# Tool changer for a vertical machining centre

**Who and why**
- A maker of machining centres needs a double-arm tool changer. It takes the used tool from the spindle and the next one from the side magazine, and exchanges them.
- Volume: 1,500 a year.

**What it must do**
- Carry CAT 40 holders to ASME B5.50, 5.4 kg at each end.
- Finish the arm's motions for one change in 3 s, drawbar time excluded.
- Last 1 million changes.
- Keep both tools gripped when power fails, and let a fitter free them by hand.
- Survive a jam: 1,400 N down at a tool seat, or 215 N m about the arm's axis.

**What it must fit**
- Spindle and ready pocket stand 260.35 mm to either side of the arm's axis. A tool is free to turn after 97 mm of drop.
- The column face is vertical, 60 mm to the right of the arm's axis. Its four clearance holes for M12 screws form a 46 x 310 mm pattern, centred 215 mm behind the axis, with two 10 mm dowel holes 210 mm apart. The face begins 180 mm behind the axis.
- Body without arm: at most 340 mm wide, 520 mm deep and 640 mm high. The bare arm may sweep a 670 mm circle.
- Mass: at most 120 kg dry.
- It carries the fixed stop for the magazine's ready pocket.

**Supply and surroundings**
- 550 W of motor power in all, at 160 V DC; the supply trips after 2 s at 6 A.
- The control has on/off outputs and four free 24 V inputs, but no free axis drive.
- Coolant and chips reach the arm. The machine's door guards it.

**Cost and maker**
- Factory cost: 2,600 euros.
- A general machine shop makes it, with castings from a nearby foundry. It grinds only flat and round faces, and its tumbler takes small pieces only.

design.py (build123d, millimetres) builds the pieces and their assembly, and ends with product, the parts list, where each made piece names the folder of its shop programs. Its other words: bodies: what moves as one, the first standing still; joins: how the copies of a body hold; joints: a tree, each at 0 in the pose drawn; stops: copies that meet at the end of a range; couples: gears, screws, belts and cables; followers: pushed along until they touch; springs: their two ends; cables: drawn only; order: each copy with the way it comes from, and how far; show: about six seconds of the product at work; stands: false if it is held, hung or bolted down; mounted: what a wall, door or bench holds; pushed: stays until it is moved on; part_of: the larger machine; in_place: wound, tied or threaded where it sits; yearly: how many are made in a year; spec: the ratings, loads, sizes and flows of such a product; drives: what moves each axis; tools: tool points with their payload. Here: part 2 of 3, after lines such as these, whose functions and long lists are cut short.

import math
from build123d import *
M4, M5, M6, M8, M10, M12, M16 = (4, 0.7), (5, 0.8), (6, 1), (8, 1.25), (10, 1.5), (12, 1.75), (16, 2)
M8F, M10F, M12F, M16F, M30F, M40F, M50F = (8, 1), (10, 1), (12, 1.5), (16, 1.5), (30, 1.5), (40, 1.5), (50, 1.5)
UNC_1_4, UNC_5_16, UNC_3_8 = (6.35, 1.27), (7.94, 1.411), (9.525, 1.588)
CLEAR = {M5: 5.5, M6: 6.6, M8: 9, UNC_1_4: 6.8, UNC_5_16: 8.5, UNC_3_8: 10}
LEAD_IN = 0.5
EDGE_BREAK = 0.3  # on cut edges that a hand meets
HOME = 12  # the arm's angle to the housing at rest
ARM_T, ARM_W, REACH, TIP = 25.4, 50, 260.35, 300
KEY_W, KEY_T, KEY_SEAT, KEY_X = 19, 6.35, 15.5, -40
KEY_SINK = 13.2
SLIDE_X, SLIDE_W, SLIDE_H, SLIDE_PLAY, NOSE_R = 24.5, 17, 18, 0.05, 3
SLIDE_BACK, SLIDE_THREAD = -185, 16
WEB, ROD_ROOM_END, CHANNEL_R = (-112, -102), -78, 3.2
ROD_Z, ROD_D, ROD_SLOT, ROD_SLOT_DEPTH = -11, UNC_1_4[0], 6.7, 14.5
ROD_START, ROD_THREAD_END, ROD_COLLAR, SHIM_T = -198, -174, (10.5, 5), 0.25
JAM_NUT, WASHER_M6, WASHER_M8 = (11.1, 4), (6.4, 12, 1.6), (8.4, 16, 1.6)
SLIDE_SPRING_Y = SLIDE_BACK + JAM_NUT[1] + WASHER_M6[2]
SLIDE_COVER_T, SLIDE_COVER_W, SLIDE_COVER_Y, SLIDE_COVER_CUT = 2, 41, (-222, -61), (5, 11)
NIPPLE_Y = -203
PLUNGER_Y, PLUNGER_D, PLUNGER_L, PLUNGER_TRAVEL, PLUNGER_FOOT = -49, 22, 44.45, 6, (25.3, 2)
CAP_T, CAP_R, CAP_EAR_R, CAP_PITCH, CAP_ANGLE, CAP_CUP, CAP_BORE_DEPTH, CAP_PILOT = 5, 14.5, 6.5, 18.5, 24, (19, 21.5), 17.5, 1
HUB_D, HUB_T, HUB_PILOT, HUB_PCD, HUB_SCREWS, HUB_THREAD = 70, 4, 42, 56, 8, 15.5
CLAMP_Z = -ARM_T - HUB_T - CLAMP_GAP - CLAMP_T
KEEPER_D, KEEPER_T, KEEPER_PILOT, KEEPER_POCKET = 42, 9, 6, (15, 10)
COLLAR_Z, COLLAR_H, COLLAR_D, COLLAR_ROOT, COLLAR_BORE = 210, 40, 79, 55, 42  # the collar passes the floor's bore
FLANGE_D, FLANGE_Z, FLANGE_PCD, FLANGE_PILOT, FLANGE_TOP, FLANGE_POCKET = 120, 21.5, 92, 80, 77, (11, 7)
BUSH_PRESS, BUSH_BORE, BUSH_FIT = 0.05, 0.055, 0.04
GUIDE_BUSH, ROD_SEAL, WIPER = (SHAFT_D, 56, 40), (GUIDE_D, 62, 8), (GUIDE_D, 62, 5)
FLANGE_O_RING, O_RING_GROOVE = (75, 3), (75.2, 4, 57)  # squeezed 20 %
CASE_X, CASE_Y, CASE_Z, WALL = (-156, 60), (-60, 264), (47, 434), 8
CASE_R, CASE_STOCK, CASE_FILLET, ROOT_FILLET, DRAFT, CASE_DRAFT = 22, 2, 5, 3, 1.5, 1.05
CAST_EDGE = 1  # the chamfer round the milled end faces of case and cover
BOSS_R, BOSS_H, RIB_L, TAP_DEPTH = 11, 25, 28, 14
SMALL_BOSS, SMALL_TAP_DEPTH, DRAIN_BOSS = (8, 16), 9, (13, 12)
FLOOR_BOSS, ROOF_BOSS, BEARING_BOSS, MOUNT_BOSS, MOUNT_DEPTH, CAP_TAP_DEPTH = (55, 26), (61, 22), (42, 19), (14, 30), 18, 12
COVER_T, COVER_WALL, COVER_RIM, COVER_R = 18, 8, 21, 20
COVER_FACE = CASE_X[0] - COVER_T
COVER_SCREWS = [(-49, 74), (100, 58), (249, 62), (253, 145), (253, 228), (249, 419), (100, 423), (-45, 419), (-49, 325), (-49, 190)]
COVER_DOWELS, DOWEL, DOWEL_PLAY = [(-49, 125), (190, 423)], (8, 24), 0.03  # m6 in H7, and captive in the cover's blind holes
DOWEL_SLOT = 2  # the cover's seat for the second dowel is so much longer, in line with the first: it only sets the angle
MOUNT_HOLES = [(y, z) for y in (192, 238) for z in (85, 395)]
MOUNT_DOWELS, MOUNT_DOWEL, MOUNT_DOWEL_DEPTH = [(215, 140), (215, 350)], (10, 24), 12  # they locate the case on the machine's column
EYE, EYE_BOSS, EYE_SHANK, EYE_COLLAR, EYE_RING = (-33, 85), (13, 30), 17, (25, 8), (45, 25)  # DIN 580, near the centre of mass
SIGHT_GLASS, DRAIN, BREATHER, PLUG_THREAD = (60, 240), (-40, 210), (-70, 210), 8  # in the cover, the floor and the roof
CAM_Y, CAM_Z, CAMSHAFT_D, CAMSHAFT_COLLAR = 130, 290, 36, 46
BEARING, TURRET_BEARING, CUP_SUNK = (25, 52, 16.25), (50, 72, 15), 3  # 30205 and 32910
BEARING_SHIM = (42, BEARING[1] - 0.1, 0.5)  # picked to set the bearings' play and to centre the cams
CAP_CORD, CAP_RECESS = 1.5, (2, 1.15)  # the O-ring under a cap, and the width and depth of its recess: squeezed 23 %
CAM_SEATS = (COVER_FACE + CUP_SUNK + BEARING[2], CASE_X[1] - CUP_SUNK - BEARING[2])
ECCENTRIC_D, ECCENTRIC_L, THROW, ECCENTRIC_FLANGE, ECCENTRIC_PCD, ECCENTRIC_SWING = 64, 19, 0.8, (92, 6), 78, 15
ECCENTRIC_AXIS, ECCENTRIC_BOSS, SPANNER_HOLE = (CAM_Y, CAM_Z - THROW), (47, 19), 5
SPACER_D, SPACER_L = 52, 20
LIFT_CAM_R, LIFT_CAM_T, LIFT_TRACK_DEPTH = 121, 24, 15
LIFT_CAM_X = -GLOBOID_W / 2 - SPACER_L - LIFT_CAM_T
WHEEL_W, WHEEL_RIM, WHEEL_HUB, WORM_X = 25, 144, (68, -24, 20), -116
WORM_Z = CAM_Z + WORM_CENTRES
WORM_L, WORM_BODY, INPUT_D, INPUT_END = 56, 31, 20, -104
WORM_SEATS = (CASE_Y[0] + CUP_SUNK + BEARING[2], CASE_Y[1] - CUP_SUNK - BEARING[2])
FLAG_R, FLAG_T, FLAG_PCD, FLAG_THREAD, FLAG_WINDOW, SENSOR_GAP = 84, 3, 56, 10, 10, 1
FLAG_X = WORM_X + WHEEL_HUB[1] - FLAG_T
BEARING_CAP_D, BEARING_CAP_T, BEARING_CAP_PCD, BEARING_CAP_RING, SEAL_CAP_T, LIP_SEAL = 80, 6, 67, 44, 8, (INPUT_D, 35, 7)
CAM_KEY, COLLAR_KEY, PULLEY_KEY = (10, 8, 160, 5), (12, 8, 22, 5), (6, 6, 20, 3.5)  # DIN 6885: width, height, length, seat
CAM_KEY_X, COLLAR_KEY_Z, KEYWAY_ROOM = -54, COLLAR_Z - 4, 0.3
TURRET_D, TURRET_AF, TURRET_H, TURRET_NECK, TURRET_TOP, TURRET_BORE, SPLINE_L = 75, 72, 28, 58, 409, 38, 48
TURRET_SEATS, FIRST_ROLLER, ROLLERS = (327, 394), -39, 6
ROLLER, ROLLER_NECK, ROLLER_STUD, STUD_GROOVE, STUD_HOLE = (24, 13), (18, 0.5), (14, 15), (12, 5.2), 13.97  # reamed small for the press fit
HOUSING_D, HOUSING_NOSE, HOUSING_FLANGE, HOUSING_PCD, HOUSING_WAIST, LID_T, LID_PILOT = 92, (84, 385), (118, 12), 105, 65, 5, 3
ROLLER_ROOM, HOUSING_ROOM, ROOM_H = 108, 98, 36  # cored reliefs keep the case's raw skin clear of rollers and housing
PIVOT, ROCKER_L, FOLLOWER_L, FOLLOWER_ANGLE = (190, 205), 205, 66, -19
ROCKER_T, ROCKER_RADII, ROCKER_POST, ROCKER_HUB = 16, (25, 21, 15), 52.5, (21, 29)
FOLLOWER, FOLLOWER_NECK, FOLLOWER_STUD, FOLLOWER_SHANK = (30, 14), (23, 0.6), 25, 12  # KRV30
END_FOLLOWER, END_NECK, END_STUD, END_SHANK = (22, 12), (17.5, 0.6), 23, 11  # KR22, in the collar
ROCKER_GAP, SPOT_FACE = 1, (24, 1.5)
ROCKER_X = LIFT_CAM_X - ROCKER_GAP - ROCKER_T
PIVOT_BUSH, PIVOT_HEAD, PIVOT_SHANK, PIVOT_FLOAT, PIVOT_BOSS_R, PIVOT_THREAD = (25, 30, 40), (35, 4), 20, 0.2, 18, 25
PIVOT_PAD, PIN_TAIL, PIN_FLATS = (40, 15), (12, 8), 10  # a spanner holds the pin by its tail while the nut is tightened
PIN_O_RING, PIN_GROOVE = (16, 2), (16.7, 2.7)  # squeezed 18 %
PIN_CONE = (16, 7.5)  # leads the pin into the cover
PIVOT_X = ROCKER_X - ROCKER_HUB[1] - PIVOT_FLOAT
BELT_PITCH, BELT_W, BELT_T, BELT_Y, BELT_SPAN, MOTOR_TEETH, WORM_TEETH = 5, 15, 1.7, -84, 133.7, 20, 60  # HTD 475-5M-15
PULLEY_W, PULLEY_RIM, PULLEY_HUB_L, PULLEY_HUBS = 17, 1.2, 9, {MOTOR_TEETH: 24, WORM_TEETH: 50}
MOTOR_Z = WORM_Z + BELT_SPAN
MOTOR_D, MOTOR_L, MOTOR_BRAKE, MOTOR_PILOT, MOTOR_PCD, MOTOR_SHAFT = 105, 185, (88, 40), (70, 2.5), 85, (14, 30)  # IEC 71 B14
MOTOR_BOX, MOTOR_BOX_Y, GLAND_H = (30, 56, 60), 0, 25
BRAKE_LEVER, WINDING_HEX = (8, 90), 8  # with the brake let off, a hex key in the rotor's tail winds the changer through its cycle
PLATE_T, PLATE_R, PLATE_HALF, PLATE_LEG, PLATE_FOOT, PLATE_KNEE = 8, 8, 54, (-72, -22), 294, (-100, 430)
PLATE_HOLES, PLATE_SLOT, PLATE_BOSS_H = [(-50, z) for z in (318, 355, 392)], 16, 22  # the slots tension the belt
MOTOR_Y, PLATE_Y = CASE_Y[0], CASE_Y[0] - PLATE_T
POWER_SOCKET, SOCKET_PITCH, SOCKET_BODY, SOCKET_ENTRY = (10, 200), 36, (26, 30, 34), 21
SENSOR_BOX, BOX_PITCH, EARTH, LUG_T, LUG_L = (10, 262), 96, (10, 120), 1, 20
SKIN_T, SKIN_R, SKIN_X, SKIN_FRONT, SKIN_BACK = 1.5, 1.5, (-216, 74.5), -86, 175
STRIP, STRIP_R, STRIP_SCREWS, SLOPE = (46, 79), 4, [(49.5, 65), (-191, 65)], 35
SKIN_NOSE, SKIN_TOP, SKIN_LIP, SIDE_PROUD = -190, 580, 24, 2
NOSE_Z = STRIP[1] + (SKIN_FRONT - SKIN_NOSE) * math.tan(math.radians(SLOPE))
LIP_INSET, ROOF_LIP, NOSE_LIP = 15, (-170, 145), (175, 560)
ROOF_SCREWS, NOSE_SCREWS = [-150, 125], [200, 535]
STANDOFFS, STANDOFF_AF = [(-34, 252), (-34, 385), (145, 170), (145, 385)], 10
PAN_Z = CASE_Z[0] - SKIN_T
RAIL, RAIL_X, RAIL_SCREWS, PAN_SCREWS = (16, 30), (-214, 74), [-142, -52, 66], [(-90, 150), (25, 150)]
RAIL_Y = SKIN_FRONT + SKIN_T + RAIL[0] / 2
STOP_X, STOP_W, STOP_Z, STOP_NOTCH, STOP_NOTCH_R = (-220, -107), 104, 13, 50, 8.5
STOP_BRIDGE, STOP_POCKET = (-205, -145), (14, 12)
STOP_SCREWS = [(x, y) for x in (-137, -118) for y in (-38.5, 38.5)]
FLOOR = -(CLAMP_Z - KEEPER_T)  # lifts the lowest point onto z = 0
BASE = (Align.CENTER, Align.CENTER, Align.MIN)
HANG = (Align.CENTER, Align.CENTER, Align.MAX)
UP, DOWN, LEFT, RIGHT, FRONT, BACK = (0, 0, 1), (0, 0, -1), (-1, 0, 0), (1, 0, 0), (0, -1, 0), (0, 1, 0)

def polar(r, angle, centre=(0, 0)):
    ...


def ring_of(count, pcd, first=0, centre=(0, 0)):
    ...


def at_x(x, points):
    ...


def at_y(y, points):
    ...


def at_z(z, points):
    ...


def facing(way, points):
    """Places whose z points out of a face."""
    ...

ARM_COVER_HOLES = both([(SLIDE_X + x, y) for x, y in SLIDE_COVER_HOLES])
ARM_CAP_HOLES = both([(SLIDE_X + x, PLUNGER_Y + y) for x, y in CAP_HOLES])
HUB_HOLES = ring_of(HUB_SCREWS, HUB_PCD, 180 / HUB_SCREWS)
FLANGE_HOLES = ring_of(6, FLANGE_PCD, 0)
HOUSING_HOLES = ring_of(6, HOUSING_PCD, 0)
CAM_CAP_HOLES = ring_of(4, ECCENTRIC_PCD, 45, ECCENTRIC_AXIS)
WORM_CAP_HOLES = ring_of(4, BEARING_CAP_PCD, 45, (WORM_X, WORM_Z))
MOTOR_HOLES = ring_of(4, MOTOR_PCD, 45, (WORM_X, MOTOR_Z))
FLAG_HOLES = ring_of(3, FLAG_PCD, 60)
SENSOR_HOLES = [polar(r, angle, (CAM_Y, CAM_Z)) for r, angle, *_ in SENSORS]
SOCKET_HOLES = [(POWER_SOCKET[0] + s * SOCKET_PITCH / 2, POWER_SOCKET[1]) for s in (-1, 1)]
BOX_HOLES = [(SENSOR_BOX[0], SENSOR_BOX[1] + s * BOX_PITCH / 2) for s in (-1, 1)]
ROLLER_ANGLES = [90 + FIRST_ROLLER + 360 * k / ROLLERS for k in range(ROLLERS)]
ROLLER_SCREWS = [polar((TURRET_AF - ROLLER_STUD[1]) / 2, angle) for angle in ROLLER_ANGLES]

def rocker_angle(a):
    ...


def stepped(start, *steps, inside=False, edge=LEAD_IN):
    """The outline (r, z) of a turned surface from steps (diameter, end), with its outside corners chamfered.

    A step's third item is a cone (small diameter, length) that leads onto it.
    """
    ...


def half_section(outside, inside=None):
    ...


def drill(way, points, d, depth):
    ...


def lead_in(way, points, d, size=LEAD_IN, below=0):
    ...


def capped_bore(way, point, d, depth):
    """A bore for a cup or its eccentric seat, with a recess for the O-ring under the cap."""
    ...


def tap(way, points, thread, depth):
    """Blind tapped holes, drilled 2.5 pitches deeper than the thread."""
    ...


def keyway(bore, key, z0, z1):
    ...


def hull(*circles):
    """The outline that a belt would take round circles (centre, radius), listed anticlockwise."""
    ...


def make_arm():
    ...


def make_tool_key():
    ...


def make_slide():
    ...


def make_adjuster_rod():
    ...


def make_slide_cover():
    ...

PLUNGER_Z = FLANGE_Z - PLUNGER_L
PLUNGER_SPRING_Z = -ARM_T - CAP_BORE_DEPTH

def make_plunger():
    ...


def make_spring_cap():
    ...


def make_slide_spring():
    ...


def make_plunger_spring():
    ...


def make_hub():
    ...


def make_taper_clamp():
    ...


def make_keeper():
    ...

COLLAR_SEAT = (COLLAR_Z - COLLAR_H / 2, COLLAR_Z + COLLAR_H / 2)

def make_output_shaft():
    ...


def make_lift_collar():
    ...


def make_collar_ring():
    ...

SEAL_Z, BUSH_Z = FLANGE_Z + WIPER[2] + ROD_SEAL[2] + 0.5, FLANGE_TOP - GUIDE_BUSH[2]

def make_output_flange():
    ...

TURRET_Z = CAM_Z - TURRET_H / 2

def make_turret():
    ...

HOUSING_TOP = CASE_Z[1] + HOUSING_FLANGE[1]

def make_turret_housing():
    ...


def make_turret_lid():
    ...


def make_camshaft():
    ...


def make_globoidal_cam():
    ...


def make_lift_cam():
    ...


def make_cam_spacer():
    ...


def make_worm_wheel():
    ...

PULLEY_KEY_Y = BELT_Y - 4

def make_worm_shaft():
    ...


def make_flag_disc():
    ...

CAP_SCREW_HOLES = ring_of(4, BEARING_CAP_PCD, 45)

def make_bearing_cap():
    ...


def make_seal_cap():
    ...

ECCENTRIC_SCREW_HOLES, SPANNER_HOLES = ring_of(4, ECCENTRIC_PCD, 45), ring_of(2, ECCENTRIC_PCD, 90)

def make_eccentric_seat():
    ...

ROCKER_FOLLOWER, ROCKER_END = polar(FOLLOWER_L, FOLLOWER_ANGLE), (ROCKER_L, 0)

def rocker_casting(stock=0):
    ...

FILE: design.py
def make_rocker():
    with BuildPart() as rocker:
        add(rocker_casting())
        drill(UP, [(0, 0, ROCKER_T)], PIVOT_BUSH[1], ROCKER_T + ROCKER_HUB[1])
        drill(UP, [(0, 0, ROCKER_T)], PIVOT_HEAD[0] + 1, PIVOT_HEAD[1] + 1)
        drill(UP, [(*ROCKER_FOLLOWER, ROCKER_T)], M12F[0], ROCKER_T)
        drill(DOWN, [(*ROCKER_FOLLOWER, 0)], *SPOT_FACE)
        tap(UP, [(*ROCKER_END, ROCKER_POST)], M10F, END_STUD + 3)
    return rocker.part


PIN_JOURNAL = PIVOT_BUSH[2] + 2 * PIVOT_FLOAT
PIN_THREAD = (COVER_FACE - PIVOT_X - PIVOT_THREAD, COVER_FACE - PIVOT_X + 2)
PIN_RELIEF, PIN_SEAL = PIN_THREAD[1] + 4, (PIN_THREAD[1] + 14, PIN_THREAD[1] + 14 + PIN_GROOVE[1])
PIN_END, PIN_SHANK = PIN_THREAD[0] - PIN_TAIL[1], PIVOT_SHANK - 0.04
PIVOT_PIN = stepped(
    PIN_END, (PIN_TAIL[0], PIN_THREAD[0]), (M16[0], PIN_THREAD[1]), (M16[0] - 3, PIN_RELIEF), (PIN_SHANK, PIN_SEAL[0], PIN_CONE), (PIN_GROOVE[0], PIN_SEAL[1]),
    (PIN_SHANK, 0), (PIVOT_BUSH[0] - BUSH_FIT, PIN_JOURNAL), (PIVOT_HEAD[0], PIN_JOURNAL + PIVOT_HEAD[1]),
)


def make_pivot_pin():
    with BuildPart() as pin:
        revolve(half_section(PIVOT_PIN), axis=Axis.Z)
        with BuildSketch(Plane.XY.offset(PIN_END)):
            Circle(PIN_TAIL[0])
            Rectangle(PIN_FLATS, 2 * PIN_TAIL[0], mode=Mode.SUBTRACT)
        extrude(amount=PIN_TAIL[1] - 1, mode=Mode.SUBTRACT)
    return pin.part


# The case

CASE_MID = tuple(sum(span) / 2 for span in (CASE_X, CASE_Y, CASE_Z))
CASE_SIZE = [span[1] - span[0] for span in (CASE_X, CASE_Y, CASE_Z)]


def case_outside():
    """As cast: drafted both ways from the middle, with stock on all six faces."""
    half = CASE_SIZE[0] / 2 + CASE_STOCK
    with BuildPart() as outside:
        for offset, grow in ((-half, 0), (0, half * math.tan(math.radians(CASE_DRAFT))), (half, 0)):
            with BuildSketch(Plane(CASE_MID, x_dir=BACK, z_dir=RIGHT).offset(offset)):
                RectangleRounded(CASE_SIZE[1] + 2 * (CASE_STOCK + grow), CASE_SIZE[2] + 2 * (CASE_STOCK + grow), CASE_R + grow)
        loft(ruled=True)
    return outside.part


def case_room(past=10):
    """The room inside, open to the left, less the bosses that carry bearings and screws."""
    with BuildPart() as room:
        with BuildSketch(Plane((CASE_X[1] - WALL, *CASE_MID[1:]), x_dir=BACK, z_dir=RIGHT)):
            RectangleRounded(CASE_SIZE[1] - 2 * WALL, CASE_SIZE[2] - 2 * WALL, CASE_R - WALL)
        extrude(amount=-(CASE_SIZE[0] - WALL + past))
        fillet(room.edges().group_by(Axis.X)[-1], CASE_FILLET)
        for way, points, (r, h) in (
            (DOWN, [(0, 0, CASE_Z[0])], FLOOR_BOSS),
            (DOWN, at_z(CASE_Z[0], STOP_SCREWS + PAN_SCREWS), (BOSS_R, BOSS_H)),
            (UP, [(0, 0, CASE_Z[1])], ROOF_BOSS),
            (DOWN, at_z(CASE_Z[0], [DRAIN]), DRAIN_BOSS),
            (UP, at_z(CASE_Z[1], [*SOCKET_HOLES, EARTH]), SMALL_BOSS),
            (UP, at_z(CASE_Z[1], [EYE]), EYE_BOSS),
            (FRONT, at_y(CASE_Y[0], PLATE_HOLES), (BOSS_R, PLATE_BOSS_H)),
            (FRONT, [(WORM_X, CASE_Y[0], WORM_Z)], BEARING_BOSS),
            (BACK, [(WORM_X, CASE_Y[1], WORM_Z)], BEARING_BOSS),
            (RIGHT, at_x(CASE_X[1], [ECCENTRIC_AXIS]), ECCENTRIC_BOSS),
            (RIGHT, at_x(CASE_X[1], MOUNT_HOLES), MOUNT_BOSS),
            (RIGHT, at_x(CASE_X[1], STANDOFFS + MOUNT_DOWELS), (BOSS_R, BEARING_BOSS[1])),
            (LEFT, at_x(CASE_X[0] - past, COVER_SCREWS + COVER_DOWELS), (BOSS_R, RIB_L + past)),
        ):
            drill(way, points, 2 * r, h)
        circles = room.edges().filter_by(GeomType.CIRCLE).filter_by(lambda e: e.is_closed)
        walls = [(Axis.X, CASE_X[1] - WALL), (Axis.Y, CASE_Y[0] + WALL), (Axis.Z, CASE_Z[0] + WALL), (Axis.Z, CASE_Z[1] - WALL)]
        fillet([e for axis, at in walls for e in circles.filter_by_position(axis, at - 0.01, at + 0.01)], ROOT_FILLET)
        for d, z in ((ROLLER_ROOM, CAM_Z), (HOUSING_ROOM, HOUSING_NOSE[1])):
            with BuildPart() as relief:
                with Locations((0, 0, z)):
                    Cylinder(d / 2, ROOM_H)
                fillet(relief.edges().filter_by(GeomType.CIRCLE), CASE_FILLET)
    return room.part.solids().sort_by(SortBy.VOLUME)[-1]


def make_case():
    with BuildPart() as case:
        add(case_outside())
        with Locations(CASE_MID):
            Box(*CASE_SIZE, mode=Mode.INTERSECT)
        chamfer(case.edges().group_by(Axis.X)[0] + case.edges().group_by(Axis.X)[-1], CAST_EDGE)
        add(case_room(), mode=Mode.SUBTRACT)
        drill(DOWN, [(0, 0, CASE_Z[0])], FLANGE_PILOT, FLOOR_BOSS[1])
        lead_in(DOWN, [(0, 0, CASE_Z[0])], FLANGE_PILOT, 2 * LEAD_IN)
        drill(DOWN, at_z(CASE_Z[0], [DRAIN]), M12F[0], DRAIN_BOSS[1])
        tap(DOWN, at_z(CASE_Z[0], STOP_SCREWS), M8, TAP_DEPTH + 2)
        tap(DOWN, at_z(CASE_Z[0], FLANGE_HOLES), M6, TAP_DEPTH)
        tap(DOWN, at_z(CASE_Z[0], PAN_SCREWS), M6, CAP_TAP_DEPTH)
        drill(UP, [(0, 0, CASE_Z[1])], HOUSING_D, ROOF_BOSS[1])
        lead_in(UP, [(0, 0, CASE_Z[1])], HOUSING_D)
        tap(UP, at_z(CASE_Z[1], HOUSING_HOLES), M6, TAP_DEPTH + 1)
        drill(UP, at_z(CASE_Z[1], [BREATHER]), M16F[0], WALL)
        tap(UP, at_z(CASE_Z[1], SOCKET_HOLES), M4, SMALL_TAP_DEPTH)
        tap(UP, at_z(CASE_Z[1], [EARTH]), M5, SMALL_TAP_DEPTH)
        tap(UP, at_z(CASE_Z[1], [EYE]), M10, EYE_SHANK + 2.5)
        tap(FRONT, at_y(CASE_Y[0], PLATE_HOLES), M8, TAP_DEPTH)
        for way, y in zip((FRONT, BACK), CASE_Y):
            capped_bore(way, (WORM_X, y, WORM_Z), BEARING[1], BEARING_BOSS[1])
            tap(way, at_y(y, WORM_CAP_HOLES), M6, CAP_TAP_DEPTH)
        capped_bore(RIGHT, (CASE_X[1], *ECCENTRIC_AXIS), ECCENTRIC_D, ECCENTRIC_BOSS[1])
        tap(RIGHT, at_x(CASE_X[1], CAM_CAP_HOLES + STANDOFFS), M6, CAP_TAP_DEPTH)
        tap(RIGHT, at_x(CASE_X[1], MOUNT_HOLES), M12, MOUNT_DEPTH)
        lead_in(RIGHT, at_x(CASE_X[1], MOUNT_HOLES), M12[0])
        drill(RIGHT, at_x(CASE_X[1], MOUNT_DOWELS), MOUNT_DOWEL[0], MOUNT_DOWEL_DEPTH)
        tap(LEFT, at_x(CASE_X[0], COVER_SCREWS), M8, TAP_DEPTH + 2)
        drill(LEFT, at_x(CASE_X[0], COVER_DOWELS), DOWEL[0], DOWEL[1] / 2 + 2)
    return case.part


COVER_BOSSES = [(ECCENTRIC_AXIS, *ECCENTRIC_BOSS), (PIVOT, PIVOT_BOSS_R, PIVOT_X - COVER_FACE)]
COVER_PADS = [(PIVOT, *PIVOT_PAD), *((hole, *SMALL_BOSS) for hole in BOX_HOLES)]


def cover_casting(stock=0):
    """A plate with its rim, bosses and pads, its outer face on z = 0."""
    with BuildPart() as casting:
        with BuildSketch(Plane.XY.offset(-stock)):
            with Locations(CASE_MID[1:]):
                RectangleRounded(*CASE_SIZE[1:], COVER_R)
        extrude(amount=COVER_T + 2 * stock, taper=DRAFT)
        with BuildSketch(Plane.XY.offset(COVER_WALL)):
            with Locations(CASE_MID[1:]):
                RectangleRounded(*(size - 2 * COVER_RIM for size in CASE_SIZE[1:]), COVER_R)
        extrude(amount=COVER_T, taper=-2 * DRAFT, mode=Mode.SUBTRACT)
        for bosses, extra in ((COVER_BOSSES, stock), (COVER_PADS, 0)):
            for centre, r, h in bosses:
                with BuildSketch(Plane.XY.offset(COVER_WALL)):
                    with Locations(centre):
                        Circle(r)
                extrude(amount=h + extra - COVER_WALL, taper=DRAFT)
        flat = casting.edges().filter_by(Plane.XY)
        post = flat.filter_by_position(Axis.Z, PIVOT_PAD[1], PIVOT_PAD[1]).sort_by(SortBy.LENGTH)[0]
        fillet([post, *flat.filter_by_position(Axis.Z, COVER_WALL, COVER_WALL)], ROOT_FILLET)
    return casting.part


DOWEL_SEAT = (DOWEL[0] + DOWEL_PLAY, DOWEL[1] / 2 - 1)


def dowel_slot():
    first, second = map(Vector, COVER_DOWELS)
    with BuildSketch(Plane.XY.offset(COVER_T)) as slot:
        SlotCenterPoint(second, second + (second - first).normalized() * DOWEL_SLOT / 2, DOWEL_SEAT[0])
    return slot.sketch


def make_case_cover():
    with BuildPart() as cover:
        add(cover_casting())
        rims = [cover.faces().filter_by_position(Axis.Z, z, z).sort_by(SortBy.AREA)[-1].outer_wire() for z in (0, COVER_T)]
        chamfer([edge for rim in rims for edge in rim.edges()], CAST_EDGE)
        drill(DOWN, at_z(0, COVER_SCREWS), CLEAR[M8], COVER_T)
        drill(UP, at_z(COVER_T, COVER_DOWELS[:1]), *DOWEL_SEAT)
        extrude(dowel_slot(), amount=DOWEL_SEAT[1], dir=DOWN, mode=Mode.SUBTRACT)
        capped_bore(DOWN, (*ECCENTRIC_AXIS, 0), ECCENTRIC_D, ECCENTRIC_BOSS[1])
        drill(DOWN, [(*PIVOT, 0)], PIVOT_SHANK, COVER_BOSSES[1][2])
        lead_in(UP, [(*PIVOT, COVER_BOSSES[1][2])], PIVOT_SHANK)
        tap(DOWN, at_z(0, CAM_CAP_HOLES), M6, CAP_TAP_DEPTH)
        tap(DOWN, at_z(0, BOX_HOLES), M4, SMALL_TAP_DEPTH)
        for points, thread in ((SENSOR_HOLES, M8F), ([SIGHT_GLASS], M16F)):
            drill(DOWN, at_z(0, points), thread[0], COVER_WALL)
    return cover.part


# Sheet metal


def folded(plane, path, thickness, radius):
    """The section of a sheet whose right-hand face follows the path, bent at each corner to an inner radius."""
    points = [Vector(p) for p in path]
    lefts = [Vector(UP).cross(b - a).normalized() for a, b in zip(points, points[1:])]
    mitres = [lefts[0], *((a + b) / (1 + a.dot(b)) for a, b in zip(lefts, lefts[1:])), lefts[-1]]
    others = [p + m * thickness for p, m in zip(points, mitres)]
    with BuildSketch(plane) as section:
        Polygon(*[(p.X, p.Y) for p in points + others[::-1]], align=None)
        for a, b, right, left in zip(lefts, lefts[1:], points[1:], others[1:]):
            outer, inner = (right, left) if a.cross(b).Z > 0 else (left, right)
            for corner, r in ((outer, radius + thickness), (inner, radius)):
                fillet(section.vertices().sort_by_distance(corner)[0], r)
    return section.sketch


def cut_edges(sheet):
    """Where a sheet's two sides meet its cut rim."""

    def across(edge):
        return abs(edge.length - SKIN_T) < 0.01

    return [edge for face in sheet.faces() if any(map(across, face.edges())) for edge in face.edges() if not across(edge)]


def make_motor_plate():
    (left, right), (knee_x, knee_z), top = PLATE_LEG, PLATE_KNEE, MOTOR_Z + PLATE_HALF
    with BuildPart() as plate:
        with BuildSketch() as outline:
            Polygon((left, PLATE_FOOT), (right, PLATE_FOOT), (right, knee_z), (WORM_X + PLATE_HALF, top), (WORM_X - PLATE_HALF, top), (WORM_X - PLATE_HALF, knee_z), PLATE_KNEE, (left, knee_z + knee_x - left), align=None)
            fillet(outline.vertices(), PLATE_R)
            with Locations(*PLATE_HOLES):
                SlotCenterToCenter(PLATE_SLOT, CLEAR[M8], rotation=90, mode=Mode.SUBTRACT)
            for points, d in (([(WORM_X, MOTOR_Z)], MOTOR_PILOT[0] + 0.3), (MOTOR_HOLES, CLEAR[M6])):
                with Locations(*points):
                    Circle(d / 2, mode=Mode.SUBTRACT)
        extrude(amount=PLATE_T)
    return plate.part


FRONT_PATH = [(SKIN_BACK, SKIN_TOP - SKIN_LIP), (SKIN_BACK, SKIN_TOP), (SKIN_NOSE, SKIN_TOP), (SKIN_NOSE, NOSE_Z), (SKIN_FRONT, STRIP[1]), (SKIN_FRONT, STRIP[0])]
LIP_X = SKIN_X[1] - LIP_INSET
LIP_END = LIP_X - 11
ROOF_HOLES, NOSE_HOLES = [(LIP_X, y) for y in ROOF_SCREWS], [(LIP_X, z) for z in NOSE_SCREWS]
SKIN_HOLE, CLINCH_HOLE = 7, 8.7


def make_front_cover():
    with BuildPart() as cover:
        extrude(folded(Plane.YZ.offset(SKIN_X[0]), FRONT_PATH, SKIN_T, SKIN_R), amount=SKIN_X[1] - SKIN_X[0], dir=RIGHT)
        fillet(cover.edges().filter_by(Axis.Y).group_by(Axis.Z)[0], STRIP_R)
        chamfer(cut_edges(cover), EDGE_BREAK)
        drill(FRONT, at_y(SKIN_FRONT, STRIP_SCREWS) + at_y(SKIN_NOSE, NOSE_HOLES), SKIN_HOLE, SKIN_T)
        drill(UP, at_z(SKIN_TOP, ROOF_HOLES), SKIN_HOLE, SKIN_T)
    return cover.part


SIDE_NOSE, SIDE_TOP = SKIN_NOSE + 2 * SKIN_T + SKIN_R, SKIN_TOP - 2 * SKIN_T - SKIN_R  # where the lips' bends begin
SIDE_X = SKIN_X[1] + 0.5
SIDE_OUTLINE = [
    (SKIN_FRONT - SIDE_PROUD, STRIP[0] + 1), (SKIN_BACK, STRIP[0] + 1), (SKIN_BACK, SIDE_TOP), (SIDE_NOSE, SIDE_TOP),
    (SIDE_NOSE, STRIP[1] + (SKIN_FRONT - SIDE_NOSE) * math.tan(math.radians(SLOPE)) - 1), (SKIN_FRONT - SIDE_PROUD, STRIP[1]),
]


def make_side_cover():
    outer = SIDE_X + SKIN_T
    with BuildSketch(Plane.YZ.offset(SIDE_X)) as panel:
        Polygon(*SIDE_OUTLINE, align=None)
    roof = folded(Plane.XZ.offset(-ROOF_LIP[0]), [(outer, SIDE_TOP - 5), (outer, SKIN_TOP - SKIN_T), (LIP_END, SKIN_TOP - SKIN_T)], SKIN_T, SKIN_R)
    nose = folded(Plane.XY.offset(NOSE_LIP[0]), [(LIP_END, SKIN_NOSE + SKIN_T), (outer, SKIN_NOSE + SKIN_T), (outer, SIDE_NOSE + 5)], SKIN_T, SKIN_R)
    with BuildPart() as cover:
        for section, length, way in ((panel.sketch, SKIN_T, RIGHT), (roof, ROOF_LIP[1] - ROOF_LIP[0], BACK), (nose, NOSE_LIP[1] - NOSE_LIP[0], UP)):
            with BuildPart() as leaf:
                extrude(section, amount=length, dir=way)
                chamfer(cut_edges(leaf), EDGE_BREAK)
        drill(RIGHT, at_x(outer, STANDOFFS), SKIN_HOLE, SKIN_T)
        drill(UP, at_z(SKIN_TOP - SKIN_T, ROOF_HOLES), CLINCH_HOLE, SKIN_T)
        drill(FRONT, at_y(SKIN_NOSE + SKIN_T, NOSE_HOLES), CLINCH_HOLE, SKIN_T)
    return cover.part


RAIL_HOLES = [(x, RAIL_Y) for x in RAIL_SCREWS]


def pan_blank():
    with BuildSketch() as blank:
        with Locations((SKIN_X[0], SKIN_FRONT + SKIN_T)):
            RectangleRounded(SKIN_X[1] - SKIN_X[0], SKIN_BACK - SKIN_FRONT - SKIN_T, 2, align=Align.MIN)
        Circle(FLANGE_D / 2 + 1, mode=Mode.SUBTRACT)
        for points, d in ((RAIL_HOLES + PAN_SCREWS, SKIN_HOLE), (STOP_SCREWS, CLEAR[M8])):
            with Locations(*points):
                Circle(d / 2, mode=Mode.SUBTRACT)
    return blank.sketch


def make_bottom_pan():
    with BuildPart() as pan:
        extrude(pan_blank(), amount=SKIN_T)
        chamfer([edge for side in pan.faces().filter_by(Axis.Z) for edge in side.outer_wire().edges()], EDGE_BREAK)
    return pan.part


def make_front_rail():
    with BuildPart() as rail:
        with Locations((RAIL_X[0], RAIL_Y, CASE_Z[0])):
            Box(RAIL_X[1] - RAIL_X[0], *RAIL, align=(Align.MIN, Align.CENTER, Align.MIN))
        drill(FRONT, at_y(RAIL_Y - RAIL[0] / 2, STRIP_SCREWS), M6[0], RAIL[0])
        tap(DOWN, at_z(CASE_Z[0], RAIL_HOLES), M6, TAP_DEPTH)
    return rail.part


def make_pocket_stop():
    with BuildPart() as stop:
        with BuildSketch(Plane.XY.offset(STOP_Z)):
            with Locations((sum(STOP_X) / 2, 0)):
                Rectangle(STOP_X[1] - STOP_X[0], STOP_W)
            for x, side in zip(STOP_BRIDGE, (Align.MAX, Align.MIN)):
                with Locations((x, 0)):
                    RectangleRounded(STOP_W, STOP_NOTCH, STOP_NOTCH_R, align=(side, Align.CENTER), mode=Mode.SUBTRACT)
        extrude(amount=PAN_Z - STOP_Z)
        chamfer(stop.edges().group_by(Axis.Z)[0], LEAD_IN)
        drill(DOWN, at_z(STOP_Z, STOP_SCREWS), CLEAR[M8], PAN_Z - STOP_Z)
        drill(DOWN, at_z(STOP_Z, STOP_SCREWS), *STOP_POCKET)
    return stop.part


# Bought parts


def sleeve(bore, d, length):
    with BuildPart() as part:
        Cylinder(d / 2, length, align=BASE)
        Cylinder(bore / 2, length, align=BASE, mode=Mode.SUBTRACT)
    return part.part


def make_bush(bush):
    return sleeve(bush[0] + BUSH_BORE, bush[1] + BUSH_PRESS, bush[2])


def make_o_ring(bore, cord):
    with BuildPart() as ring:
        Torus((bore + cord) / 2, cord / 2)
    return ring.part


def hexagon(across, z0, z1, mode=Mode.ADD):
    with BuildSketch(Plane.XY.offset(z0)) as section:
        RegularPolygon(across / 2, 6, major_radius=False)
    extrude(section.sketch, amount=z1 - z0, mode=mode)


def make_socket_screw(d, length, head):
    with BuildPart() as screw:
        revolve(half_section(stepped(-length, (d, 0), (head, d))), axis=Axis.Z)
        hexagon(0.8 * d, 0.45 * d, d, Mode.SUBTRACT)
    return screw.part


def make_button_screw(d, length, head, height, flange=None):
    base = flange[1] if flange else 0
    with BuildPart() as screw:
        with BuildSketch(Plane.XZ):
            with BuildLine():
                Polyline((0.4 * d, height), (0, height), (0, -length), (d / 2, -length), (d / 2, 0), (head / 2, 0), (head / 2, base + 0.5))
                RadiusArc((head / 2, base + 0.5), (0.4 * d, height), -0.55 * head)
            make_face()
        revolve(axis=Axis.Z)
        if flange:
            Cylinder(flange[0] / 2, base, align=BASE)
        hexagon(4, height - 2.2, height, Mode.SUBTRACT)
    return screw.part


def make_flat_screw(d, length, head):
    with BuildPart() as screw:
        revolve(half_section([(d / 2, -length), (d / 2, -(head - d) / 2 / math.tan(math.radians(41))), (head / 2, 0)]), axis=Axis.Z)
        hexagon(4, -2.8, 0, Mode.SUBTRACT)
    return screw.part


def make_set_screw(d, length):
    with BuildPart() as screw:
        revolve(half_section(stepped(-length, (d, 0))), axis=Axis.Z)
        hexagon(d / 2, -3, 0, Mode.SUBTRACT)
    return screw.part


def make_nut(d, across, height):
    with BuildPart() as nut:
        hexagon(across, 0, height)
        Cylinder(d / 2, height, align=BASE, mode=Mode.SUBTRACT)
    return nut.part


CAMSHAFT_NUT, COLLAR_NUT, TURRET_NUT = (M30F[0], 44, 10.7), (M40F[0], 56, 12), (M50F[0], 68, 13)


def make_locknut(d, outside, height):
    with BuildPart() as nut:
        revolve(half_section(stepped(0, (outside, height), edge=1.5), stepped(0, (d, height), inside=True, edge=0)), axis=Axis.Z)
        with PolarLocations(outside / 2, 4):
            Box(5, 6, height, align=BASE, mode=Mode.SUBTRACT)
    return nut.part


def make_clinch_nut():
    with BuildPart() as nut:
        revolve(half_section(stepped(-0.9, (CLINCH_HOLE, 0), (11, 4), edge=0), [(M6[0] / 2, -0.9), (M6[0] / 2, 4)]), axis=Axis.Z)
    return nut.part


def make_dowel(size):
    with BuildPart() as dowel:
        revolve(half_section(stepped(0, size, edge=0.8)), axis=Axis.Z)
    return dowel.part


def make_lifting_eye():
    (outer, inner), (collar, height) = EYE_RING, EYE_COLLAR
    with BuildPart() as eye:
        revolve(half_section(stepped(-EYE_SHANK, (M10[0], 0), (collar, height))), axis=Axis.Z)
        with Locations(*facing(RIGHT, [(0, 0, outer / 2 + 1)])):
            Torus((outer + inner) / 4, (outer - inner) / 4)
    return eye.part


def make_key(key):
    with BuildPart() as part:
        with BuildSketch(Plane.YZ):
            SlotOverall(key[2], key[0], rotation=90)
        extrude(amount=key[1])
    return part.part


def make_bearing(size, cup):
    """A tapered roller bearing's cone with its rollers, or its cup; the cone's back face is on z = 0."""
    bore, outside, width = size
    race = [(bore / 2 + (outside - bore) / 2 * share + 0.03 * cup, z) for share, z in ((0.75, 0), (0.53, width))]
    with BuildPart() as ring:
        revolve(half_section([(outside / 2, 0), (outside / 2, width)], race) if cup else half_section(race, [(bore / 2, 0), (bore / 2, width)]), axis=Axis.Z)
    return ring.part


def make_follower(roller, neck, stud, groove=None):
    steps = [(stud[0], -(stud[1] + groove[1]) / 2), (groove[0], -(stud[1] - groove[1]) / 2)] if groove else []
    with BuildPart() as follower:
        revolve(half_section(stepped(-stud[1], *steps, (stud[0], 0), neck, (roller[0], neck[1] + roller[1]))), axis=Axis.Z)
        hexagon(4, neck[1] + roller[1] - 3, neck[1] + roller[1], Mode.SUBTRACT)
    return follower.part


def make_nipple():
    with BuildPart() as nipple:
        Cylinder(M6[0] / 2, 5.5, align=HANG)
        hexagon(7, 0, 3)
        revolve(half_section([(2.6, 3), (2.3, 5), (3.25, 7), (3.25, 8), (2, 10)]), axis=Axis.Z)
    return nipple.part


def make_plug(across, height, dome):
    with BuildPart() as plug:
        Cylinder(M16F[0] / 2, PLUG_THREAD, align=HANG)
        hexagon(across, 0, height)
        revolve(half_section(stepped(height, (dome[0], height + dome[1]), edge=1)), axis=Axis.Z)
    return plug.part


def make_drain_plug():
    with BuildPart() as plug:
        revolve(half_section(stepped(-DRAIN_BOSS[1], (M12F[0], 0), (17, 3))), axis=Axis.Z)
        hexagon(6, -4, 3, Mode.SUBTRACT)
    return plug.part


def make_gland():
    with BuildPart() as gland:
        revolve(half_section([*stepped(-PLUG_THREAD, (M16F[0], 0), (15.2, 5.5), (21.2, 20)), (7.6, GLAND_H)]), axis=Axis.Z)
        hexagon(19, 0, 3.5)
        drill(UP, [(0, 0, GLAND_H)], 10, GLAND_H + PLUG_THREAD)
    return gland.part


def make_earth_lug():
    with BuildPart() as lug:
        extrude(hull(((0, 0), 5), ((0, LUG_L - 10), 2)), amount=LUG_T)
        with Locations(*facing(BACK, [(0, LUG_L, 2.3)])):
            Cylinder(2.2, 10, align=HANG)
        drill(UP, [(0, 0, LUG_T)], 5.3, LUG_T)
    return lug.part


def make_standoff():
    with BuildPart() as standoff:
        Cylinder(M6[0] / 2, 10, align=HANG)
        hexagon(STANDOFF_AF, 0, SIDE_X - CASE_X[1])
        drill(UP, [(0, 0, SIDE_X - CASE_X[1])], M6[0], 12.5)
    return standoff.part


def pulley_r(teeth):
    return teeth * BELT_PITCH / math.pi / 2 - 0.57


SET_SCREW_Z = -PULLEY_W / 2 - PULLEY_RIM - PULLEY_HUB_L / 2
MOTOR_KEY = (5, 5, 20, 3)
MOTOR_ENTRY = (0, -(MOTOR_D + MOTOR_BOX[0]) / 2, MOTOR_BOX_Y - MOTOR_Y + MOTOR_BOX[2] / 2)

def make_pulley(teeth, bore, key):
    r, half = pulley_r(teeth), PULLEY_W / 2
    start = -half - PULLEY_RIM - PULLEY_HUB_L
    with BuildPart() as pulley:
        revolve(half_section(stepped(start, (PULLEY_HUBS[teeth], -half - PULLEY_RIM), (2 * r + 6, -half), (2 * r, half), (2 * r + 6, half + PULLEY_RIM), edge=0), stepped(start, (bore, half + PULLEY_RIM), inside=True)), axis=Axis.Z)
        with PolarLocations(r - 0.55, teeth):
            Cylinder(1.55, PULLEY_W, mode=Mode.SUBTRACT)
        keyway(bore, key, start, half + PULLEY_RIM)
        drill(BACK, [(0, PULLEY_HUBS[teeth] / 2, SET_SCREW_Z)], M5[0], PULLEY_HUBS[teeth] / 2)
    return pulley.part


def make_belt():
    def loop(grow):
        return hull(((0, 0), pulley_r(WORM_TEETH) + grow), ((-BELT_SPAN, 0), pulley_r(MOTOR_TEETH) + grow))

    with BuildPart() as belt:
        extrude(loop(BELT_T) - loop(0.02), amount=BELT_W / 2, both=True)
    return belt.part


def make_motor():
    with BuildPart() as motor:
        revolve(half_section(stepped(-MOTOR_PILOT[1], (MOTOR_PILOT[0], 0), (MOTOR_D, 18), (MOTOR_D - 3, MOTOR_L - 35), (MOTOR_D, MOTOR_L), (MOTOR_BRAKE[0], MOTOR_L + MOTOR_BRAKE[1]), edge=1)), axis=Axis.Z)
        with Locations((0, -MOTOR_D / 2 - MOTOR_BOX[0] / 2 + 8, MOTOR_BOX_Y - MOTOR_Y)):
            Box(MOTOR_BOX[1], MOTOR_BOX[0] + 16, MOTOR_BOX[2])
        drill(UP, [MOTOR_ENTRY], M16F[0], PLUG_THREAD + 4)
        with Locations(*facing(BACK, [(0, 0, MOTOR_L - 18)])):
            Cylinder(10, MOTOR_D + 14)  # brush caps
        with Locations(*facing(BACK, [(0, 0, MOTOR_L + MOTOR_BRAKE[1] / 2)])):
            Cylinder(BRAKE_LEVER[0] / 2, BRAKE_LEVER[1], align=BASE)
        drill(UP, [(0, 0, MOTOR_L + MOTOR_BRAKE[1])], MOTOR_SHAFT[0] + 3.1, MOTOR_BRAKE[1] + 20)
        drill(DOWN, [(0, 0, -MOTOR_PILOT[1])], MOTOR_SHAFT[0] + 3.1, MOTOR_PILOT[1] + 20)
        drill(DOWN, [(0, 0, 20)], 56, MOTOR_L - 40)
        drill(DOWN, at_z(0, ring_of(4, MOTOR_PCD, 45)), M6[0], TAP_DEPTH)
    return motor.part


def make_motor_rotor():
    tail = MOTOR_L + MOTOR_BRAKE[1] - 2
    with BuildPart() as rotor:
        revolve(half_section(stepped(-MOTOR_SHAFT[1], (MOTOR_SHAFT[0], -MOTOR_PILOT[1]), (MOTOR_SHAFT[0] + 3, 20.1), (55.9, MOTOR_L - 20.1), (MOTOR_SHAFT[0] + 3, tail))), axis=Axis.Z)
        hexagon(WINDING_HEX, tail - 10, tail, Mode.SUBTRACT)
        with Locations((MOTOR_SHAFT[0] / 2 - MOTOR_KEY[3], 0, -MOTOR_SHAFT[1] + 2 + MOTOR_KEY[2] / 2)):
            add(make_key(MOTOR_KEY))
    return rotor.part


SENSOR_X, SENSOR_L, SENSOR_PORTS, PORT_H = FLAG_X - SENSOR_GAP, 50, (30, 6, -18), 26


def make_sensor():
    with BuildPart() as sensor:
        revolve(half_section(stepped(0, (M8F[0], SENSOR_L - 8), (6.8, SENSOR_L))), axis=Axis.Z)
    return sensor.part


def make_sensor_box():
    with BuildPart() as box:
        with BuildSketch():
            RectangleRounded(26, BOX_PITCH + 12, 4)
        extrude(amount=10)
        with Locations(*[(0, y, 10) for y in SENSOR_PORTS]):
            Cylinder(5, PORT_H - 10, align=BASE)  # keyed M8 plugs of the sensor leads
        with Locations((0, -35, 10)):
            Cylinder(7, 14, align=BASE)  # M12 socket for the cable to the cabinet
        drill(UP, [(0, s * BOX_PITCH / 2, 10) for s in (-1, 1)], 4.5, 10)
    return box.part


def make_power_socket():
    with BuildPart() as socket:
        with BuildSketch():
            RectangleRounded(SOCKET_PITCH + 10, SOCKET_BODY[1], 4)
        extrude(amount=10)
        Box(*SOCKET_BODY, align=BASE)
        with Locations(*facing(BACK, [(0, SOCKET_BODY[1] / 2, SOCKET_ENTRY)])):
            Box(20, 20, 14, align=HANG, mode=Mode.SUBTRACT)
        drill(FRONT, [(0, -SOCKET_BODY[1] / 2, SOCKET_ENTRY)], M16F[0], PLUG_THREAD + 4)
        drill(UP, [(s * SOCKET_PITCH / 2, 0, 10) for s in (-1, 1)], 4.5, 10)
    return socket.part


# Places in the product

BOX = Pos(0, 0, FLOOR)
ARM = BOX * Rot(0, 0, HOME)
ENDS = [ARM, ARM * Rot(0, 0, 180)]
FLIP = Rot(180, 0, 0)


def on(way, points, frame=BOX):
    return [frame * place for place in facing(way, points)]


def along_x(x, centre=(CAM_Y, CAM_Z)):
    return BOX * Location(Plane((x, *centre), x_dir=BACK, z_dir=RIGHT))


def along_y(y, z=WORM_Z):
    return BOX * Location(Plane((WORM_X, y, z), x_dir=DOWN, z_dir=BACK))


def on_rod(y):
    return [end * Location(Plane((SLIDE_X, y, ROD_Z), x_dir=RIGHT, z_dir=BACK)) for end in ENDS]


def spot(frame, *point):
    return [round(v, 3) for v in (frame * Pos(*point)).position]


def heading(frame, way):
    return [round(v, 5) for v in (frame * Pos(*way)).position - frame.position]


ROCKER = along_x(ROCKER_X, PIVOT) * Rot(0, 0, rocker_angle(0))
BEARINGS = [along_x(CAM_SEATS[1]), along_x(CAM_SEATS[0]) * FLIP, along_y(WORM_SEATS[1]), along_y(WORM_SEATS[0]) * FLIP]
TURRET_BEARINGS = [BOX * Pos(0, 0, TURRET_SEATS[0]), BOX * Pos(0, 0, TURRET_SEATS[1]) * FLIP]
ECCENTRICS = [along_x(CASE_X[1], ECCENTRIC_AXIS), along_x(COVER_FACE, ECCENTRIC_AXIS) * Rot(0, 180, 0)]
BEARING_CAP = along_y(CASE_Y[1])
SEAL_CAP = along_y(CASE_Y[0]) * FLIP
CAP_SCREWS = [
    *(seat * Pos(*p, ECCENTRIC_FLANGE[1]) for seat in ECCENTRICS for p in ECCENTRIC_SCREW_HOLES),
    *(cap * Pos(*p, t) for cap, t in ((BEARING_CAP, BEARING_CAP_T), (SEAL_CAP, SEAL_CAP_T)) for p in CAP_SCREW_HOLES),
]
PULLEYS = [along_y(BELT_Y), along_y(BELT_Y, MOTOR_Z) * FLIP]
MOTOR, SOCKET, LUG = along_y(MOTOR_Y, MOTOR_Z), BOX * Pos(*POWER_SOCKET, CASE_Z[1]), BOX * Pos(*EARTH, CASE_Z[1])
GLANDS = [MOTOR * Pos(*MOTOR_ENTRY), *on(FRONT, [(0, -SOCKET_BODY[1] / 2, SOCKET_ENTRY)], SOCKET)]
ROLLER_WAYS = [(*polar(1, angle), 0) for angle in ROLLER_ANGLES]
SKIN_SCREWS = [
    *on(DOWN, at_z(PAN_Z, RAIL_HOLES + PAN_SCREWS)),
    *on(RIGHT, at_x(SIDE_X + SKIN_T, STANDOFFS)),
    *on(FRONT, at_y(SKIN_FRONT, STRIP_SCREWS) + at_y(SKIN_NOSE, NOSE_HOLES)),
    *on(UP, at_z(SKIN_TOP, ROOF_HOLES)),
]

if __name__ == "__main__":
    tool_key, slide, rod, slide_cover, plunger, spring_cap = make_tool_key(), make_slide(), make_adjuster_rod(), make_slide_cover(), make_plunger(), make_spring_cap()
    spacer, eccentric_seat = make_cam_spacer(), make_eccentric_seat()
    roller = make_follower(ROLLER, ROLLER_NECK, ROLLER_STUD, STUD_GROOVE)
    m6x16_button, m6x12_flanged = make_button_screw(6, 16, 10.5, 3.3), make_button_screw(6, 12, 10.5, 4, (13.6, 1))
    quarter_button, m8x30, m6x30 = make_button_screw(UNC_1_4[0], 12.7, 11.1, 3.35), make_socket_screw(8, 30, 13), make_socket_screw(6, 30, 10)
    assembly = Compound(children=[
        BOX * make_case(),  # Case-1
        along_x(COVER_FACE, (0, 0)) * make_case_cover(),  # Case cover-1
        *[place * make_dowel(DOWEL) for place in on(RIGHT, at_x(CASE_X[0] - DOWEL[1] / 2 + 2, COVER_DOWELS))],  # Cover dowel
        *[place * make_dowel(MOUNT_DOWEL) for place in on(RIGHT, at_x(CASE_X[1] - MOUNT_DOWEL_DEPTH, MOUNT_DOWELS))],  # Mount dowel
        BOX * Pos(*EYE, CASE_Z[1]) * make_lifting_eye(),  # Lifting eye-1
        *[place * m8x30 for place in on(LEFT, at_x(COVER_FACE, COVER_SCREWS))],  # Cover screw
        along_x(0) * make_camshaft(),  # Camshaft-1
        along_x(CAM_KEY_X) * Pos(CAMSHAFT_D / 2 - CAM_KEY[3], 0) * make_key(CAM_KEY),  # Cam key-1
        along_x(0) * make_globoidal_cam(),  # Globoidal cam-1
        *[along_x(x) * spacer for x in (LIFT_CAM_X + LIFT_CAM_T, LIFT_CAM_X - SPACER_L)],  # Cam spacer
        along_x(LIFT_CAM_X) * make_lift_cam(),  # Lift cam-1
        along_x(WORM_X) * make_worm_wheel(),  # Worm wheel-1
        along_x(FLAG_X) * make_flag_disc(),  # Flag disc-1
        *[place * make_socket_screw(5, 10, 8.5) for place in on(DOWN, at_z(0, FLAG_HOLES), along_x(FLAG_X))],  # Flag screw
        along_x(FLAG_X) * FLIP * make_locknut(*CAMSHAFT_NUT),  # Camshaft locknut-1
        *[place * make_bearing(BEARING, False) for place in BEARINGS],  # Bearing cone
        *[place * make_bearing(BEARING, True) for place in BEARINGS],  # Bearing cup
        *[place * Pos(0, 0, BEARING[2]) * sleeve(*BEARING_SHIM) for place in BEARINGS],  # Bearing shim
        *[seat * Pos(0, 0, -CAP_RECESS[1] / 2) * make_o_ring(ECCENTRIC_D, CAP_CORD) for seat in ECCENTRICS],  # Seat O-ring
        *[place * eccentric_seat for place in ECCENTRICS],  # Eccentric seat
        *[cap * Pos(0, 0, -CAP_RECESS[1] / 2) * make_o_ring(BEARING[1], CAP_CORD) for cap in (BEARING_CAP, SEAL_CAP)],  # Cap O-ring
        BEARING_CAP * make_bearing_cap(),  # Bearing cap-1
        SEAL_CAP * make_seal_cap(),  # Seal cap-1
        SEAL_CAP * Pos(0, 0, SEAL_CAP_T - LIP_SEAL[2]) * sleeve(*LIP_SEAL),  # Input seal-1
        *[place * m6x16_button for place in CAP_SCREWS],  # Cap screw
        along_y(0) * make_worm_shaft(),  # Worm shaft-1
        along_y(PULLEY_KEY_Y) * Pos(INPUT_D / 2 - PULLEY_KEY[3], 0) * make_key(PULLEY_KEY),  # Pulley key-1
        PULLEYS[0] * make_pulley(WORM_TEETH, INPUT_D, PULLEY_KEY),  # Input pulley-1
        PULLEYS[1] * make_pulley(MOTOR_TEETH, MOTOR_SHAFT[0], MOTOR_KEY),  # Motor pulley-1
        *[on(BACK, [(0, d / 2 + 5, SET_SCREW_Z)], pulley)[0] * make_set_screw(5, 5) for pulley, d in zip(PULLEYS, (INPUT_D, MOTOR_SHAFT[0]))],  # Set screw
        PULLEYS[0] * make_belt(),  # Belt-1
        BOX * Location(Plane.XZ.offset(-MOTOR_Y)) * make_motor_plate(),  # Motor plate-1
        *[place * sleeve(*WASHER_M8) for place in on(FRONT, at_y(PLATE_Y, PLATE_HOLES))],  # Plate washer
        *[place * make_socket_screw(8, 20, 13) for place in on(FRONT, at_y(PLATE_Y - WASHER_M8[2], PLATE_HOLES))],  # Plate screw
        MOTOR * make_motor(),  # Motor-1
        MOTOR * make_motor_rotor(),  # Motor rotor-1
        *[place * make_socket_screw(6, 16, 10) for place in on(FRONT, at_y(PLATE_Y, MOTOR_HOLES))],  # Motor screw
        BOX * make_turret(),  # Turret-1
        *[on(way, [(*polar(TURRET_AF / 2, angle), CAM_Z)])[0] * roller for way, angle in zip(ROLLER_WAYS, ROLLER_ANGLES)],  # Turret roller
        *[place * make_set_screw(5, (TURRET_H - STUD_GROOVE[0]) / 2) for place in on(DOWN, at_z(TURRET_Z, ROLLER_SCREWS))],  # Roller screw
        *[place * make_bearing(TURRET_BEARING, False) for place in TURRET_BEARINGS],  # Turret bearing cone
        *[place * make_bearing(TURRET_BEARING, True) for place in TURRET_BEARINGS],  # Turret bearing cup
        BOX * Pos(0, 0, TURRET_SEATS[1]) * make_locknut(*TURRET_NUT),  # Turret locknut-1
        BOX * make_turret_housing(),  # Turret housing-1
        BOX * Pos(0, 0, HOUSING_TOP) * make_turret_lid(),  # Turret lid-1
        *[place * m6x30 for place in on(UP, at_z(HOUSING_TOP + LID_T, HOUSING_HOLES))],  # Lid screw
        ROCKER * make_rocker(),  # Rocker-1
        ROCKER * Pos(0, 0, -ROCKER_HUB[1]) * make_bush(PIVOT_BUSH),  # Pivot bush-1
        ROCKER * Pos(*ROCKER_FOLLOWER, ROCKER_T) * make_follower(FOLLOWER, FOLLOWER_NECK, (M12F[0], FOLLOWER_STUD)),  # Cam follower-1
        ROCKER * Pos(*ROCKER_END, ROCKER_POST) * make_follower(END_FOLLOWER, END_NECK, (M10F[0], END_STUD)),  # Collar follower-1
        ROCKER * Pos(*ROCKER_FOLLOWER, SPOT_FACE[1]) * FLIP * make_nut(M12F[0], 18, 6),  # Follower nut-1
        along_x(PIVOT_X, PIVOT) * make_pivot_pin(),  # Pivot pin-1
        along_x(PIVOT_X + sum(PIN_SEAL) / 2, PIVOT) * make_o_ring(*PIN_O_RING),  # Pivot O-ring-1
        along_x(COVER_FACE - 3, PIVOT) * sleeve(17, 30, 3),  # Pivot washer-1
        along_x(COVER_FACE - 3, PIVOT) * FLIP * make_nut(M16[0], 24, 19.6),  # Pivot nut-1
        ARM * make_output_shaft(),  # Output shaft-1
        ARM * Pos(COLLAR_BORE / 2 - COLLAR_KEY[3], 0, COLLAR_KEY_Z) * make_key(COLLAR_KEY),  # Collar key-1
        ARM * Pos(0, 0, COLLAR_Z) * make_lift_collar(),  # Lift collar-1
        ARM * Pos(0, 0, COLLAR_Z) * make_collar_ring(),  # Collar ring-1
        ARM * Pos(0, 0, COLLAR_SEAT[1]) * make_locknut(*COLLAR_NUT),  # Collar locknut-1
        BOX * make_output_flange(),  # Output flange-1
        BOX * Pos(0, 0, BUSH_Z) * make_bush(GUIDE_BUSH),  # Guide bush-1
        BOX * Pos(0, 0, SEAL_Z - ROD_SEAL[2]) * sleeve(*ROD_SEAL),  # Rod seal-1
        BOX * Pos(0, 0, SEAL_Z - ROD_SEAL[2] - WIPER[2]) * sleeve(*WIPER),  # Wiper-1
        BOX * Pos(0, 0, O_RING_GROOVE[2]) * make_o_ring(*FLANGE_O_RING),  # Flange O-ring-1
        *[place * m6x30 for place in on(DOWN, at_z(FLANGE_Z + FLANGE_POCKET[1], FLANGE_HOLES))],  # Flange screw
        ARM * make_arm(),  # Arm-1
        ARM * Pos(0, 0, -ARM_T - HUB_T) * make_hub(),  # Hub-1
        ARM * Pos(0, 0, CLAMP_Z) * make_taper_clamp(),  # Taper clamp-1
        *[place * make_socket_screw(UNC_5_16[0], 28.6, 11.9) for place in on(DOWN, at_z(CLAMP_Z, HUB_HOLES), ARM)],  # Clamp screw
        ARM * Pos(0, 0, CLAMP_Z - KEEPER_T) * make_keeper(),  # Keeper-1
        ARM * Pos(0, 0, CLAMP_Z - KEEPER_T + KEEPER_POCKET[1]) * FLIP * make_socket_screw(UNC_3_8[0], 19.05, 14.3),  # Keeper screw-1
        *[end * Pos(KEY_X, -REACH, -KEY_SEAT) * tool_key for end in ENDS],  # Tool key
        *[end * Pos(KEY_X, -REACH, KEY_T - KEY_SEAT - 0.3 / 2 / math.tan(math.radians(41))) * make_flat_screw(UNC_1_4[0], 15.9, KEY_SINK - 0.3) for end in ENDS],  # Key screw
        *[end * Pos(SLIDE_X, 0) * slide for end in ENDS],  # Slide
        *[place * rod for place in on_rod(0)],  # Adjuster rod
        *[place * make_nut(ROD_D, *JAM_NUT) for place in on_rod(SLIDE_BACK)],  # Jam nut
        *[place * sleeve(*WASHER_M6) for place in on_rod(SLIDE_BACK + JAM_NUT[1])],  # Spring washer
        *[place * make_slide_spring() for place in on_rod(SLIDE_SPRING_Y)],  # Slide spring
        *[place * sleeve(6.5, ROD_COLLAR[0], SHIM_T) for place in on_rod(WEB[1])],  # Shim
        *[end * Pos(SLIDE_X, 0) * slide_cover for end in ENDS],  # Slide cover
        *[place * quarter_button for place in on(UP, at_z(SLIDE_COVER_T, ARM_COVER_HOLES), ARM)],  # Slide cover screw
        *[end * Pos(SLIDE_X, NIPPLE_Y, -ARM_T) * FLIP * make_nipple() for end in ENDS],  # Grease nipple
        *[end * Pos(SLIDE_X, PLUNGER_Y, PLUNGER_Z) * plunger for end in ENDS],  # Plunger
        *[end * Pos(SLIDE_X, PLUNGER_Y, PLUNGER_SPRING_Z) * make_plunger_spring() for end in ENDS],  # Plunger spring
        *[end * Pos(SLIDE_X, PLUNGER_Y, -ARM_T) * spring_cap for end in ENDS],  # Spring cap
        *[place * make_socket_screw(UNC_1_4[0], 15.9, 9.5) for place in on(DOWN, at_z(-ARM_T - CAP_T, ARM_CAP_HOLES), ARM)],  # Spring cap screw
        *[place * make_sensor() for place in on(LEFT, at_x(SENSOR_X, SENSOR_HOLES))],  # Proximity sensor
        *[place * make_nut(M8F[0], 13, 4) for place in on(LEFT, at_x(COVER_FACE, SENSOR_HOLES))],  # Sensor nut
        along_x(COVER_FACE, SENSOR_BOX) * Rot(0, 180, 0) * make_sensor_box(),  # Sensor box-1
        SOCKET * make_power_socket(),  # Power socket-1
        *[place * make_gland() for place in GLANDS],  # Cable gland
        LUG * make_earth_lug(),  # Earth lug-1
        LUG * Pos(0, 0, LUG_T) * make_socket_screw(5, 8, 8.5),  # Earth screw-1
        *[place * make_socket_screw(4, 16, 7) for place in on(LEFT, at_x(COVER_FACE - 10, BOX_HOLES)) + on(UP, at_z(CASE_Z[1] + 10, SOCKET_HOLES))],  # Socket screw
        along_x(COVER_FACE, SIGHT_GLASS) * FLIP * make_plug(22, 6, (16, 2.5)),  # Sight glass-1
        BOX * Pos(*DRAIN, CASE_Z[0]) * FLIP * make_drain_plug(),  # Drain plug-1
        BOX * Pos(*BREATHER, CASE_Z[1]) * make_plug(22, 7, (20, 14)),  # Breather-1
        BOX * Pos(0, 0, PAN_Z) * make_bottom_pan(),  # Bottom pan-1
        BOX * make_front_rail(),  # Front rail-1
        BOX * make_pocket_stop(),  # Pocket stop-1
        *[place * make_socket_screw(8, 35, 13) for place in on(DOWN, at_z(STOP_Z + STOP_POCKET[1], STOP_SCREWS))],  # Stop screw
        *[place * make_standoff() for place in on(RIGHT, at_x(CASE_X[1], STANDOFFS))],  # Standoff
        BOX * make_side_cover(),  # Side cover-1
        *[place * make_clinch_nut() for place in on(BACK, at_y(SKIN_NOSE + 2 * SKIN_T, NOSE_HOLES)) + on(DOWN, at_z(SKIN_TOP - 2 * SKIN_T, ROOF_HOLES))],  # Clinch nut
        BOX * make_front_cover(),  # Front cover-1
        *[place * m6x12_flanged for place in SKIN_SCREWS],  # Panel screw
    ])


def copies(name, *numbers):
    """Copies 1 to n, or first to last."""
    first, last = numbers if len(numbers) > 1 else (1, *numbers)
    return [f"{name}-{k}" for k in range(first, last + 1)]


def made(name, material, finish, **more):
    return {name: {"folder": name.lower().replace(" ", "_"), "material": material, "finish": finish, **more}}


def thread(size, z0, z1, male=True, at=(0, 0)):
    return {"male": male, "d": size[0], "pitch": size[1], "from": [*at, z0], "to": [*at, z1]}


def bought(name, what, finish=None, material="steel", **more):
    return {name: {"bought": what, **({"finish": finish, "material": material} if finish else {}), **more}}


def put(names, way, travel, **more):
    return {"put": [names] if isinstance(names, str) else names, "from": list(way), "travel": travel, **more}


def group(name, first, *steps):
    return {"group": name, "steps": [{"put": [first]}, *steps]}


def bearing(k, name="Bearing"):
    return [f"{name} cone-{k}", f"{name} cup-{k}"]


def capped(k, o_ring, cap, way):
    return [put(f"Bearing shim-{k}", way, 50), put(o_ring, way, 50), put(cap, way, 50), put(copies("Cap screw", 4 * k - 3, 4 * k), way, 25)]
